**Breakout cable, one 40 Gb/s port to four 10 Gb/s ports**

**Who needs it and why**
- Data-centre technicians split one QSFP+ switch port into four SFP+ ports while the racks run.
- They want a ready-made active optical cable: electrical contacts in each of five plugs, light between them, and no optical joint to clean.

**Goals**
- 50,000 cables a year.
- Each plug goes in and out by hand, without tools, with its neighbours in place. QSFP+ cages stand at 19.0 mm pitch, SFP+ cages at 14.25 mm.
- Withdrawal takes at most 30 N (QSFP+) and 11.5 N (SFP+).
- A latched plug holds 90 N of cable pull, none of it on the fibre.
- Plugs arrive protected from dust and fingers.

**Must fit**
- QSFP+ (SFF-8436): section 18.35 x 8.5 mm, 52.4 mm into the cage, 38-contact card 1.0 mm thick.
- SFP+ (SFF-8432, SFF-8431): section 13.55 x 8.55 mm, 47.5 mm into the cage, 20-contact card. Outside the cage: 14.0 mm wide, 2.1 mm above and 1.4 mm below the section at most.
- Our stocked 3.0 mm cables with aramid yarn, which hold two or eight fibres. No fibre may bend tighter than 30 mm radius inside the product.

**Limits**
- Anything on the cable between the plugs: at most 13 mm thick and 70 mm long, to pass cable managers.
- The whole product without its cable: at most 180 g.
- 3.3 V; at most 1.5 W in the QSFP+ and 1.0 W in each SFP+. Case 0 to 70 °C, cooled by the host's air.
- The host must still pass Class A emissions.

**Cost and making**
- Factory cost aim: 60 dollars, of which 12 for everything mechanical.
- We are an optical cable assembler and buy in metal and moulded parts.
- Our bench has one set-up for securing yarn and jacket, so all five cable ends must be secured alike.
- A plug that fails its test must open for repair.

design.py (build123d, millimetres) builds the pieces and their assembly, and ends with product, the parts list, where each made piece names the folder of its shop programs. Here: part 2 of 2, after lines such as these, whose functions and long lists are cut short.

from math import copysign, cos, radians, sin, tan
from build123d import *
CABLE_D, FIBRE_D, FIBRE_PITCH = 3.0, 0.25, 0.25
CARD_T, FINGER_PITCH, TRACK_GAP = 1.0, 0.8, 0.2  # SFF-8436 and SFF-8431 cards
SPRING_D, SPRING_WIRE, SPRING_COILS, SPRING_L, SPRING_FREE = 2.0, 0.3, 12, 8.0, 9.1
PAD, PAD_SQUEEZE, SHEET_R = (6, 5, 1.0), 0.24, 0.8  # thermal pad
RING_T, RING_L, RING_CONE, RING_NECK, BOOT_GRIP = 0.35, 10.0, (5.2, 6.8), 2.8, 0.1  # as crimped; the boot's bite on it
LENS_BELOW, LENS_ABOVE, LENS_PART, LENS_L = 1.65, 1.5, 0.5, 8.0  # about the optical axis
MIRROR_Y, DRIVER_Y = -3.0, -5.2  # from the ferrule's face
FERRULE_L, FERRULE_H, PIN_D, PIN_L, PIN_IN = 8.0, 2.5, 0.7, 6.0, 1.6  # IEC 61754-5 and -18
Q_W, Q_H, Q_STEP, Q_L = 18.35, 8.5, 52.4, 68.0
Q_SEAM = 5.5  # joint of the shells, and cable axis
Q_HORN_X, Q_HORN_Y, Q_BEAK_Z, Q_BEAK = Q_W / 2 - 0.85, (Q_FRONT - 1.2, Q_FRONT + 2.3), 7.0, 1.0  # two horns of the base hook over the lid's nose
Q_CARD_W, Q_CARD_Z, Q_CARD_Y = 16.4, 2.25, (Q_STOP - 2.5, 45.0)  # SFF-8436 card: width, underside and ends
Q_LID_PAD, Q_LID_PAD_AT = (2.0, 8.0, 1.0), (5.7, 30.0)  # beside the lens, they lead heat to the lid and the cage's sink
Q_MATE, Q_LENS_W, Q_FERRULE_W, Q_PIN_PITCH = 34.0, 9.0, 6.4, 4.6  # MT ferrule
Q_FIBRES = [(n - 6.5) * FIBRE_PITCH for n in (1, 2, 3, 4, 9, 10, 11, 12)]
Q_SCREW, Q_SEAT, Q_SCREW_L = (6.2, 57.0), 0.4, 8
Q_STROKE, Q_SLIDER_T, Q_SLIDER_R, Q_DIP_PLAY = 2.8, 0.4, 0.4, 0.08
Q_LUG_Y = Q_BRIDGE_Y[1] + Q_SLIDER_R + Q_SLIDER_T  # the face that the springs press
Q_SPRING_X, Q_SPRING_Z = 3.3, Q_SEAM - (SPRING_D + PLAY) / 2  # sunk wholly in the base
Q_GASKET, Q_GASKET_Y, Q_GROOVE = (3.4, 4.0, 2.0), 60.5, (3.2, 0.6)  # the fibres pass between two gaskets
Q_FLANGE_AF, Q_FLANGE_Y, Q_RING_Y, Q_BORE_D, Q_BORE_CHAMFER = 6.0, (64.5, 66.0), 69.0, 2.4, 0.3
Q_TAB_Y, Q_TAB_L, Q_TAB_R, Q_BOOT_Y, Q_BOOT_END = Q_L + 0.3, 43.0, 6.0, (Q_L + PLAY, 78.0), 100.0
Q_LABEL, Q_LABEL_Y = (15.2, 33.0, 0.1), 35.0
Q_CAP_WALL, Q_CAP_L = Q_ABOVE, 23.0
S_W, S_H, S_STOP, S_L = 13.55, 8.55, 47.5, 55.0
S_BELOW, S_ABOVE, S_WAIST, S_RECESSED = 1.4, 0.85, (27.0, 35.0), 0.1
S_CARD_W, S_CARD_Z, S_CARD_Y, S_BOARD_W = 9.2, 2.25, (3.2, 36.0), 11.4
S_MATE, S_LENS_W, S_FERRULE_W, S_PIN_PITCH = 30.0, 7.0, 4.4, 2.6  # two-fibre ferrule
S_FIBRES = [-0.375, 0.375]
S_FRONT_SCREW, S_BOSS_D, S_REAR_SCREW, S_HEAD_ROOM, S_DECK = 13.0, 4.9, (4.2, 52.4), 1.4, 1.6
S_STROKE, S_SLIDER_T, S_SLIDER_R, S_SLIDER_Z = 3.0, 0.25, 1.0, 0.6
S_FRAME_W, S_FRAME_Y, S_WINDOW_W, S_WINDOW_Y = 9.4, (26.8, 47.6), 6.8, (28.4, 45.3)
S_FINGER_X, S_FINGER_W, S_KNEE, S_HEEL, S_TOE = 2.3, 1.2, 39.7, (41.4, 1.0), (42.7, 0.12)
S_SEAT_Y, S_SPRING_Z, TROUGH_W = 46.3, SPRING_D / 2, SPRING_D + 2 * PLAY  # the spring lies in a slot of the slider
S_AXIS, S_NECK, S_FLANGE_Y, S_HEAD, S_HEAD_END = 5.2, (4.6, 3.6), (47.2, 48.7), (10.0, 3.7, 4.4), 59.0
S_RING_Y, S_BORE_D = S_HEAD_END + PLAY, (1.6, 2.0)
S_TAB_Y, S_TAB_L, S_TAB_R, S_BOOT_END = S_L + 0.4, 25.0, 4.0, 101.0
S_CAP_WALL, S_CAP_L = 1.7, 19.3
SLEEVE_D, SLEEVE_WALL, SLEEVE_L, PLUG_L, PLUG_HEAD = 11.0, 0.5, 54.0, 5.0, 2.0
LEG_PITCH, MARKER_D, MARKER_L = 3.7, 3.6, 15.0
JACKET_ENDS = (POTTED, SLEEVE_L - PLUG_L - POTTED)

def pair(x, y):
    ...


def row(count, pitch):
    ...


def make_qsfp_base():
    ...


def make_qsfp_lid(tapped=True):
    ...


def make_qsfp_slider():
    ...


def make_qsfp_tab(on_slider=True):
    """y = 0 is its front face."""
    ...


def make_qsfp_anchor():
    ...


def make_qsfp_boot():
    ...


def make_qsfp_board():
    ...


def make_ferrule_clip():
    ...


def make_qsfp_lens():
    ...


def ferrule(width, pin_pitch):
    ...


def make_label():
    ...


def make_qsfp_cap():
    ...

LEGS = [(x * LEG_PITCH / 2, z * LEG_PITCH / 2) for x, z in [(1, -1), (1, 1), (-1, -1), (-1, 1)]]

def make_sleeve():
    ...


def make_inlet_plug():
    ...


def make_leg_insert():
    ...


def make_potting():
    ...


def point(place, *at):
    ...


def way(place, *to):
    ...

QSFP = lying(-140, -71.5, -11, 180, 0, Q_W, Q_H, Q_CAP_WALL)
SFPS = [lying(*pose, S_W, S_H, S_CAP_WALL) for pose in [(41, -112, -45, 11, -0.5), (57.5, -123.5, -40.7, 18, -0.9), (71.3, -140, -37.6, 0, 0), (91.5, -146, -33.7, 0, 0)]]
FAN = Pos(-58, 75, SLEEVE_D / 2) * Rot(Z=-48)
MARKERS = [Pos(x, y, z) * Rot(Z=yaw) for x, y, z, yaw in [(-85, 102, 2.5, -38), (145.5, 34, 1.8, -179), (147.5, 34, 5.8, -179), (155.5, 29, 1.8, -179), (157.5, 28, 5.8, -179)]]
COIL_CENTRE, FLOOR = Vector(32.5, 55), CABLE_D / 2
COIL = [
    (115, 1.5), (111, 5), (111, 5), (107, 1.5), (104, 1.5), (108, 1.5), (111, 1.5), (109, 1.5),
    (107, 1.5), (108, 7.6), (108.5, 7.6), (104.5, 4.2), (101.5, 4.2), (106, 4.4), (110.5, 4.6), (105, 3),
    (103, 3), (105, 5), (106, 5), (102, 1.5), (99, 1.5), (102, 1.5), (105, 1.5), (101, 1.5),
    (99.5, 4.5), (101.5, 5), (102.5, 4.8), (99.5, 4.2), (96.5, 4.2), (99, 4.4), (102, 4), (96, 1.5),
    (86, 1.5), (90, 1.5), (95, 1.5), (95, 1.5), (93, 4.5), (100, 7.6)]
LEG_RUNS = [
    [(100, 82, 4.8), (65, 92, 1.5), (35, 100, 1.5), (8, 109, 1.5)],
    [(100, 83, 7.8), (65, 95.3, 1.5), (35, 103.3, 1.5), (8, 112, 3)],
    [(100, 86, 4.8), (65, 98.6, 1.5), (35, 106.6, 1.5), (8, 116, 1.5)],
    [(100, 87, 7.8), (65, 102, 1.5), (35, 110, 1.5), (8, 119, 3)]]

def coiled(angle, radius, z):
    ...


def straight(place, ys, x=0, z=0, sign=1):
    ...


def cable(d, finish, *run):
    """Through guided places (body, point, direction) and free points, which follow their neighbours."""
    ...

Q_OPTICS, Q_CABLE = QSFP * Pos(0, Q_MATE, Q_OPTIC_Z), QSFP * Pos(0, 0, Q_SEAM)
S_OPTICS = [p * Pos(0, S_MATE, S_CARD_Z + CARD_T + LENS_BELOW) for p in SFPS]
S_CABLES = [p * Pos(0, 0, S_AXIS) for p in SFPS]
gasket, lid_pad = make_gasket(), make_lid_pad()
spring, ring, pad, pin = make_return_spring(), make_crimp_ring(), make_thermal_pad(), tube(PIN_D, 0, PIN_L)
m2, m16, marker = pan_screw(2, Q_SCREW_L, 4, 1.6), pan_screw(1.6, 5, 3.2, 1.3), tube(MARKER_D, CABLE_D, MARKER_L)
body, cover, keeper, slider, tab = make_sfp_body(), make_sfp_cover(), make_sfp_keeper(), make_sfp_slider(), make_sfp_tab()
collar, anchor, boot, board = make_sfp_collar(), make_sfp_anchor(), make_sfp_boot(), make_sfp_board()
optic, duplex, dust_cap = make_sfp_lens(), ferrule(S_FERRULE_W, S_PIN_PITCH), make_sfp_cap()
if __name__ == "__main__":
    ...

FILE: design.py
    s_screws = [(0, S_FRONT_SCREW, S_HEAD_ROOM), *[(*at, S_HEAD_ROOM - S_BELOW) for at in pair(*S_REAR_SCREW)]]
    assembly = Compound(children=[
        QSFP * make_qsfp_base(),  # QSFP base-1
        QSFP * make_qsfp_lid(),  # QSFP lid-1
        QSFP * make_qsfp_slider(),  # QSFP latch slider-1
        QSFP * Pos(0, Q_TAB_Y, 0) * make_qsfp_tab(),  # QSFP pull tab-1
        QSFP * Pos(0, 0, Q_CARD_Z) * make_qsfp_board(),  # QSFP board-1
        Q_OPTICS * make_qsfp_lens(),  # QSFP lens-1
        Q_OPTICS * ferrule(Q_FERRULE_W, Q_PIN_PITCH),  # MT ferrule-1
        Q_OPTICS * make_ferrule_clip(),  # Ferrule clip-1
        *[Q_CABLE * Pos(0, Q_GASKET_Y, z) * gasket for z in (-Q_GASKET[2], 0)],  # EMI gasket
        *[QSFP * Pos(*at, Q_CARD_Z + CARD_T) * lid_pad for at in pair(*Q_LID_PAD_AT)],  # Lid pad
        Q_CABLE * Rot(Y=30) * make_qsfp_anchor(),  # QSFP anchor-1
        Q_CABLE * make_qsfp_boot(),  # QSFP boot-1
        QSFP * Pos(0, Q_LABEL_Y, 0) * make_label(),  # Label-1
        QSFP * Pos(0, 0, Q_H / 2) * make_qsfp_cap(),  # QSFP dust cap-1
        *[QSFP * Pos(*at, Q_SEAT) * Rot(X=180) * m2 for at in pair(*Q_SCREW)],  # QSFP screw
        *[p * body for p in SFPS],  # SFP body
        *[p * cover for p in SFPS],  # SFP cover
        *[p * keeper for p in SFPS],  # SFP keeper
        *[p * slider for p in SFPS],  # SFP latch slider
        *[p * Pos(0, S_TAB_Y, 0) * tab for p in SFPS],  # SFP pull tab
        *[p * collar for p in SFPS],  # SFP EMI spring
        *[p * Pos(0, 0, S_CARD_Z) * board for p in SFPS],  # SFP board
        *[p * optic for p in S_OPTICS],  # SFP lens
        *[p * duplex for p in S_OPTICS],  # Duplex ferrule
        *[p * anchor for p in S_CABLES],  # SFP anchor
        *[p * boot for p in S_CABLES],  # SFP boot
        *[p * Pos(0, 0, S_H / 2) * dust_cap for p in SFPS],  # SFP dust cap
        *[p * Pos(at) * Rot(X=180) * m16 for p in SFPS for at in s_screws],  # SFP screw
        *[p * Pos(0, S_SEAT_Y, S_SPRING_Z) * Rot(X=-90) * spring for p in SFPS],  # Return spring
        *[QSFP * Pos(*at, Q_SPRING_Z) * Rot(X=-90) * spring for at in pair(Q_SPRING_X, Q_LUG_Y)],  # Return spring
        *[p * Pos(at) * pin for p in S_OPTICS for at in pair(S_PIN_PITCH / 2, -PIN_IN)],  # Guide pin
        *[Q_OPTICS * Pos(at) * pin for at in pair(Q_PIN_PITCH / 2, -PIN_IN)],  # Guide pin
        *[p * Pos(0, DRIVER_Y, -LENS_BELOW - CARD_T - PAD[2]) * pad for p in [*S_OPTICS, Q_OPTICS]],  # Thermal pad
        *[p * Pos(0, S_RING_Y, 0) * ring for p in S_CABLES],  # Crimp ring
        Q_CABLE * Pos(0, Q_RING_Y, 0) * ring,  # Crimp ring-5
        FAN * make_sleeve(),  # Fan-out sleeve-1
        FAN * make_inlet_plug(),  # Inlet plug-1
        FAN * Pos(0, SLEEVE_L, 0) * Rot(Z=180) * make_leg_insert(),  # Leg insert-1
        FAN * make_potting(),  # Potting-1
        *[p * marker for p in MARKERS],  # Marker band
    ])

    def made(folder, material, finish, **more):
        return {"folder": folder, "material": material, "finish": finish, **more}

    def copies(*pieces, n=1):
        return [f"{piece}-{n}" for piece in pieces]

    def put(place, what, to, travel=12):
        return {"put": what, "from": way(place, *to), "travel": travel}

    def led(place, what, *moves, **more):
        return {"put": what, "path": [way(place, *move) for move in moves], **more}

    def plug_joints(name, place, cap_length, seat, stroke):
        """A plug's cap pulls off, and its tab slides."""
        return [
            {"name": f"{name} cap", "type": "slide", "on": "cable", "moves": f"{name} cap", "at": place.position, "axis": way(place, *AHEAD), "range": [0, cap_length + 7], "loose": True},
            {"name": f"{name} latch", "type": "slide", "on": "cable", "moves": f"{name} tab", "at": point(place, *seat), "axis": way(place, *BACK), "range": [0, stroke]}]

    def return_spring(n, name, place, x, y, z):
        return {"copy": f"Return spring-{n}", "from": [f"{name} tab", point(place, x, y, z)], "to": ["cable", point(place, x, y + SPRING_L, z)]}

    UP, DOWN, BACK, AHEAD = (0, 0, 1), (0, 0, -1), (0, 1, 0), (0, -1, 0)
    ORANGE, FIBRE, NICKEL, STEEL, BLACK = "#ff5a1f plastic", "clear", "nickel", "stainless steel", "black plastic"
    q_pins, q_screws, q_springs = ["Guide pin-9", "Guide pin-10"], ["QSFP screw-1", "QSFP screw-2"], ["Return spring-5", "Return spring-6"]
    product = {
        "name": "40G QSFP+ to 4 x SFP+ breakout active optical cable",
        "yearly": 50000,
        "pieces": {
            "QSFP base": made("qsfp_base", "zinc", NICKEL),
            "QSFP lid": made("qsfp_lid", "zinc", NICKEL),
            "QSFP latch slider": made("qsfp_slider", "stainless steel 304", STEEL),
            "QSFP pull tab": made("qsfp_tab", "TPE", BLACK),
            "QSFP board": made("qsfp_board", "FR4", "green plastic"),
            "QSFP lens": made("qsfp_lens", "PC", "clear"),  # optical grade, glued on after reflow
            "Ferrule clip": made("ferrule_clip", "stainless spring steel 301", STEEL, flexible=True),
            "EMI gasket": made("gasket", "silicone", "grey rubber"),  # nickel-graphite filled
            "QSFP anchor": made("qsfp_anchor", "brass C360", "brass"),
            "QSFP boot": made("qsfp_boot", "TPE", BLACK),
            "Label": made("label", "PET", "white plastic"),
            "QSFP dust cap": made("qsfp_cap", "TPE", "black rubber"),
            "SFP body": made("sfp_body", "zinc", NICKEL),
            "SFP cover": made("sfp_cover", "zinc", NICKEL),
            "SFP keeper": made("sfp_keeper", "zinc", NICKEL),
            "SFP latch slider": made("sfp_slider", "stainless spring steel 301", STEEL),
            "SFP pull tab": made("sfp_tab", "TPE", BLACK),
            "SFP EMI spring": made("sfp_collar", "stainless spring steel 301", STEEL, flexible=True),
            "SFP board": made("sfp_board", "FR4", "green plastic"),
            "SFP lens": made("sfp_lens", "PC", "clear"),  # optical grade, glued on after reflow
            "SFP anchor": made("sfp_anchor", "PBT-GF30", "dark grey plastic"),
            "SFP boot": made("sfp_boot", "TPE", "white plastic"),
            "SFP dust cap": made("sfp_cap", "TPE", "black rubber"),

            "Return spring": made("return_spring", "stainless steel 304", STEEL),
            "Thermal pad": made("thermal_pad", "silicone", "blue rubber"),  # ceramic filled
            "Lid pad": made("lid_pad", "silicone", "blue rubber"),  # ceramic filled
            "Crimp ring": made("crimp_ring", "copper", "copper", set=True),
            "Fan-out sleeve": made("sleeve", "aluminium 6063-T6", "black anodised"),
            "Inlet plug": made("inlet_plug", "PA6", BLACK),
            "Leg insert": made("leg_insert", "PA6", BLACK),
            "QSFP screw": {"bought": f"ISO7045 M2x{Q_SCREW_L}", "finish": NICKEL},  # both kinds have a locking patch
            "SFP screw": {"bought": "ISO7045 M1.6x5", "finish": NICKEL},
            "Guide pin": {"bought": "MT guide pin 0.7 x 6", "material": "stainless steel 303", "finish": STEEL, "grams": 0.02},
            "MT ferrule": {"bought": "MT ferrule, 12 holes, multimode", "material": "PPS-GF40", "finish": BLACK, "grams": 0.2},
            "Duplex ferrule": {"bought": "mini-MT ferrule, 2 holes, multimode", "material": "PPS-GF40", "finish": BLACK, "grams": 0.15},
            "Potting": {"bought": "epoxy potting resin", "material": "epoxy", "finish": BLACK, "grams": 4},
            "Marker band": {"bought": "heat-shrink marker sleeve 3 x 15", "material": "LDPE", "finish": "white plastic", "grams": 0.05},  # cross-linked, and shrunk on the jacket
        },
        "bodies": {"cable": [], "qsfp tab": copies("QSFP latch slider", "QSFP pull tab"), "qsfp cap": copies("QSFP dust cap")},
        "joins": [
            ["QSFP pull tab-1", "QSFP latch slider-1", "overmould"], ["Label-1", "QSFP base-1", "glue"], ["QSFP lens-1", "QSFP board-1", "glue"],
            *[[p, "QSFP lens-1", "glue"] for p in q_pins],
            ["Crimp ring-5", "QSFP anchor-1", "crimp"], ["QSFP boot-1", "Crimp ring-5", "press"],
            *[[c, "Fan-out sleeve-1", "glue"] for c in copies("Inlet plug", "Leg insert", "Potting")]],
        "joints": plug_joints("qsfp", QSFP, Q_CAP_L, (0, Q_LUG_Y, Q_SEAM), Q_STROKE),
        "stops": [{"joint": "qsfp latch", "at": end, "between": copies("QSFP latch slider", stop)} for end, stop in [(0, "QSFP lid"), (Q_STROKE, "QSFP base")]],
        "springs": [return_spring(n, "qsfp", QSFP, *at, Q_SPRING_Z) for n, at in enumerate(pair(Q_SPRING_X, Q_LUG_Y), 5)],
        "limbs": [], "followers": [],
        "cables": [
            cable(CABLE_D, ORANGE, *straight(Q_CABLE, (Q_RING_Y + RING_CONE[1], Q_BOOT_END, 112)), Vector(-103, 74, 4), *straight(MARKERS[0], (0, MARKER_L)), coiled(120, 116, FLOOR),
                  *[coiled(90 - 45 * n, *at) for n, at in enumerate(COIL)], coiled(188, 106, 8.2), *straight(FAN, (-PLUG_HEAD, JACKET_ENDS[0]))),
            *[cable(FIBRE_D, FIBRE, *straight(Q_OPTICS, [FERRULE_L], x), *straight(Q_CABLE, (Q_LUG_Y + SPRING_L, Q_RING_Y + RING_CONE[1]), gathered))
              for x, gathered in zip(Q_FIBRES, row(len(Q_FIBRES), FIBRE_PITCH))]],
        "order": [  # the tabs are moulded on their sliders, not slid on; markers, boots, rings and the SFP+ tabs are threaded on the cable first
            {"group": "fan-out", "steps": [{"put": ["Fan-out sleeve-1"]}, put(FAN, ["Inlet plug-1"], AHEAD), {"put": ["Potting-1"], "in_place": "poured"}, put(FAN, ["Leg insert-1"], BACK)]},
            {"put": ["@fan-out"]},
            *[put(place, [f"Marker band-{n}"], BACK, 20) for n, place in enumerate(MARKERS, 1)],
            {"group": "qsfp engine", "steps": [
                {"put": ["QSFP board-1"]}, put(QSFP, ["QSFP lens-1"], UP), put(QSFP, q_pins, BACK), put(QSFP, ["MT ferrule-1"], BACK), put(QSFP, ["Ferrule clip-1"], UP)]},
            {"group": "qsfp crimp", "steps": [{"put": ["QSFP anchor-1"]}, put(QSFP, ["Crimp ring-5"], BACK), put(QSFP, ["QSFP boot-1"], BACK, 20)]},
            {"group": "qsfp release", "steps": [{"put": ["QSFP latch slider-1"]}, put(QSFP, ["QSFP pull tab-1"], BACK)]},
            {"group": "qsfp", "steps": [
                {"put": ["QSFP base-1"]}, put(QSFP, ["Thermal pad-5", "EMI gasket-1"], UP), put(QSFP, ["@qsfp engine"], UP), put(QSFP, ["@qsfp crimp"], UP),
                put(QSFP, ["EMI gasket-2", "Lid pad-1", "Lid pad-2"], UP), put(QSFP, ["@qsfp release"], UP), put(QSFP, q_springs, UP),
                led(QSFP, ["QSFP lid-1"], (0, -Q_BEAK - 0.2, 0), (0, 0, 12),  # its nose goes under the horns, and its tail swings down
                    turn={"at": point(QSFP, 0, Q_HORN_Y[0] + Q_BEAK, Q_BEAK_Z), "axis": way(QSFP, 1, 0, 0), "angle": 4}),
                put(QSFP, q_screws, DOWN), put(QSFP, ["Label-1"], DOWN), put(QSFP, ["QSFP dust cap-1"], AHEAD, 30)]},
            {"put": ["@qsfp"], "from": UP, "travel": 30}],
        "spec": {
            "mates": [["QSFP lid-1", "QSFP module"], ["SFP body-1", "SFP module"], ["SFP body-4", "SFP module"], ["MT ferrule-1", "MT ferrule"]],
            "swap": {"pull": way(QSFP, *BACK), "grip": "QSFP pull tab-1", "release": "qsfp latch", "tools": False},  # each SFP+ comes out likewise by its own tab
            "loads": [{"joint": "qsfp latch", "newtons": 30}, {"joint": "sfp 1 latch", "newtons": 11.5},
                      {"on": "QSFP anchor-1", "newtons": 90, "way": way(QSFP, *BACK)}, {"on": "SFP anchor-1", "newtons": 90, "way": way(SFPS[0], *BACK)}],
            "volts": 3.3, "watts": 4.7, "grams": 150},  # watts of all five plugs, at most
    }
    for n, (plug, optics, axis, band, hole, run) in enumerate(zip(SFPS, S_OPTICS, S_CABLES, MARKERS[1:], LEGS, LEG_RUNS), 1):
        name, own = f"sfp {n}", lambda *pieces: copies(*pieces, n=n)
        pins, screws = [f"Guide pin-{2 * n - k}" for k in (1, 0)], [f"SFP screw-{3 * n - k}" for k in (2, 1, 0)]
        product["bodies"] |= {f"{name} tab": own("SFP latch slider", "SFP pull tab"), f"{name} cap": own("SFP dust cap")}
        product["joins"] += [
            [*own("SFP pull tab", "SFP latch slider"), "overmould"], [*own("SFP EMI spring", "SFP body"), "snap"], [*own("SFP lens", "SFP board"), "glue"],
            *[[p, *own("SFP lens"), "glue"] for p in pins], [*own("Duplex ferrule", "SFP lens"), "glue"],
            [*own("Crimp ring", "SFP anchor"), "crimp"], [*own("SFP boot", "Crimp ring"), "press"]]
        product["joints"] += plug_joints(name, plug, S_CAP_L, (0, S_SEAT_Y, S_SLIDER_Z), S_STROKE)
        product["stops"] += [{"joint": f"{name} latch", "at": end, "between": own("SFP latch slider", stop)} for end, stop in [(0, "SFP cover"), (S_STROKE, "SFP keeper")]]
        product["springs"] += [return_spring(n, name, plug, 0, S_SEAT_Y, S_SPRING_Z)]
        product["limbs"] += [{"name": f"{name} fingers", "of": f"SFP latch slider-{n}", "box": [[-3.2, S_WINDOW_Y[0], -1], [3.2, S_TOE[0] + 1, 1.5]],
                              "at": point(plug, 0, S_WINDOW_Y[0], S_SLIDER_Z), "axis": way(plug, -1, 0, 0), "range": [0, 4.2]}]
        product["followers"] += [{"joint": f"{name} fingers", "between": [f"{name} fingers", *own("SFP cover")], "toward": -1}]
        product["cables"] += [
            cable(CABLE_D, ORANGE, *straight(FAN, (JACKET_ENDS[1], SLEEVE_L + PLUG_HEAD), *hole), *[coiled(*at) for at in run],
                  *straight(band, (0, MARKER_L)), *straight(axis, (S_BOOT_END, S_RING_Y + RING_CONE[1]), sign=-1)),
            *[cable(FIBRE_D, FIBRE, *straight(optics, [FERRULE_L], x), *straight(axis, (S_FLANGE_Y[0], S_RING_Y + RING_CONE[1]), x)) for x in S_FIBRES],
            *[cable(FIBRE_D, FIBRE, *straight(FAN, JACKET_ENDS[:1], hole[0] / 4 + x, hole[1] / 4), *straight(FAN, JACKET_ENDS[1:], hole[0] + x, hole[1])) for x in row(2, FIBRE_PITCH)]]
        product["order"] += [
            {"group": f"{name} engine", "steps": [{"put": own("SFP board")}, put(plug, own("SFP lens"), UP), put(plug, pins, BACK), put(plug, own("Duplex ferrule"), BACK)]},
            {"group": f"{name} crimp", "steps": [{"put": own("SFP anchor")}, put(plug, own("Crimp ring"), BACK)]},
            {"group": f"{name} release", "steps": [{"put": own("SFP latch slider")}, put(plug, own("SFP pull tab"), BACK)]},
            {"group": name, "steps": [
                {"put": own("SFP body")}, put(plug, [f"@{name} engine"], DOWN), put(plug, [f"@{name} crimp"], DOWN), put(plug, own("Thermal pad"), DOWN),
                put(plug, own("SFP cover"), DOWN), led(plug, [f"@{name} release"], (0, 0, -1.5), (0, 45, 0)),  # it slides up the cable, then drops over the post
                put(plug, own("Return spring"), DOWN), put(plug, own("SFP keeper"), DOWN), put(plug, screws, DOWN),
                put(plug, own("SFP EMI spring"), UP), put(plug, own("SFP boot"), BACK, 30), put(plug, own("SFP dust cap"), AHEAD, 26)]},
            {"put": [f"@{name}"], "from": UP, "travel": 30}]
    caps, latches = ({j["name"]: j["range"][1] for j in product["joints"] if j["name"].endswith(kind)} for kind in ("cap", "latch"))
    product["show"] = [{"move": caps, "seconds": 1.5}, *2 * [{"move": latches, "seconds": 1}, {"move": dict.fromkeys(latches, 0), "seconds": 0.5}], {"move": dict.fromkeys(caps, 0), "seconds": 1.5}]
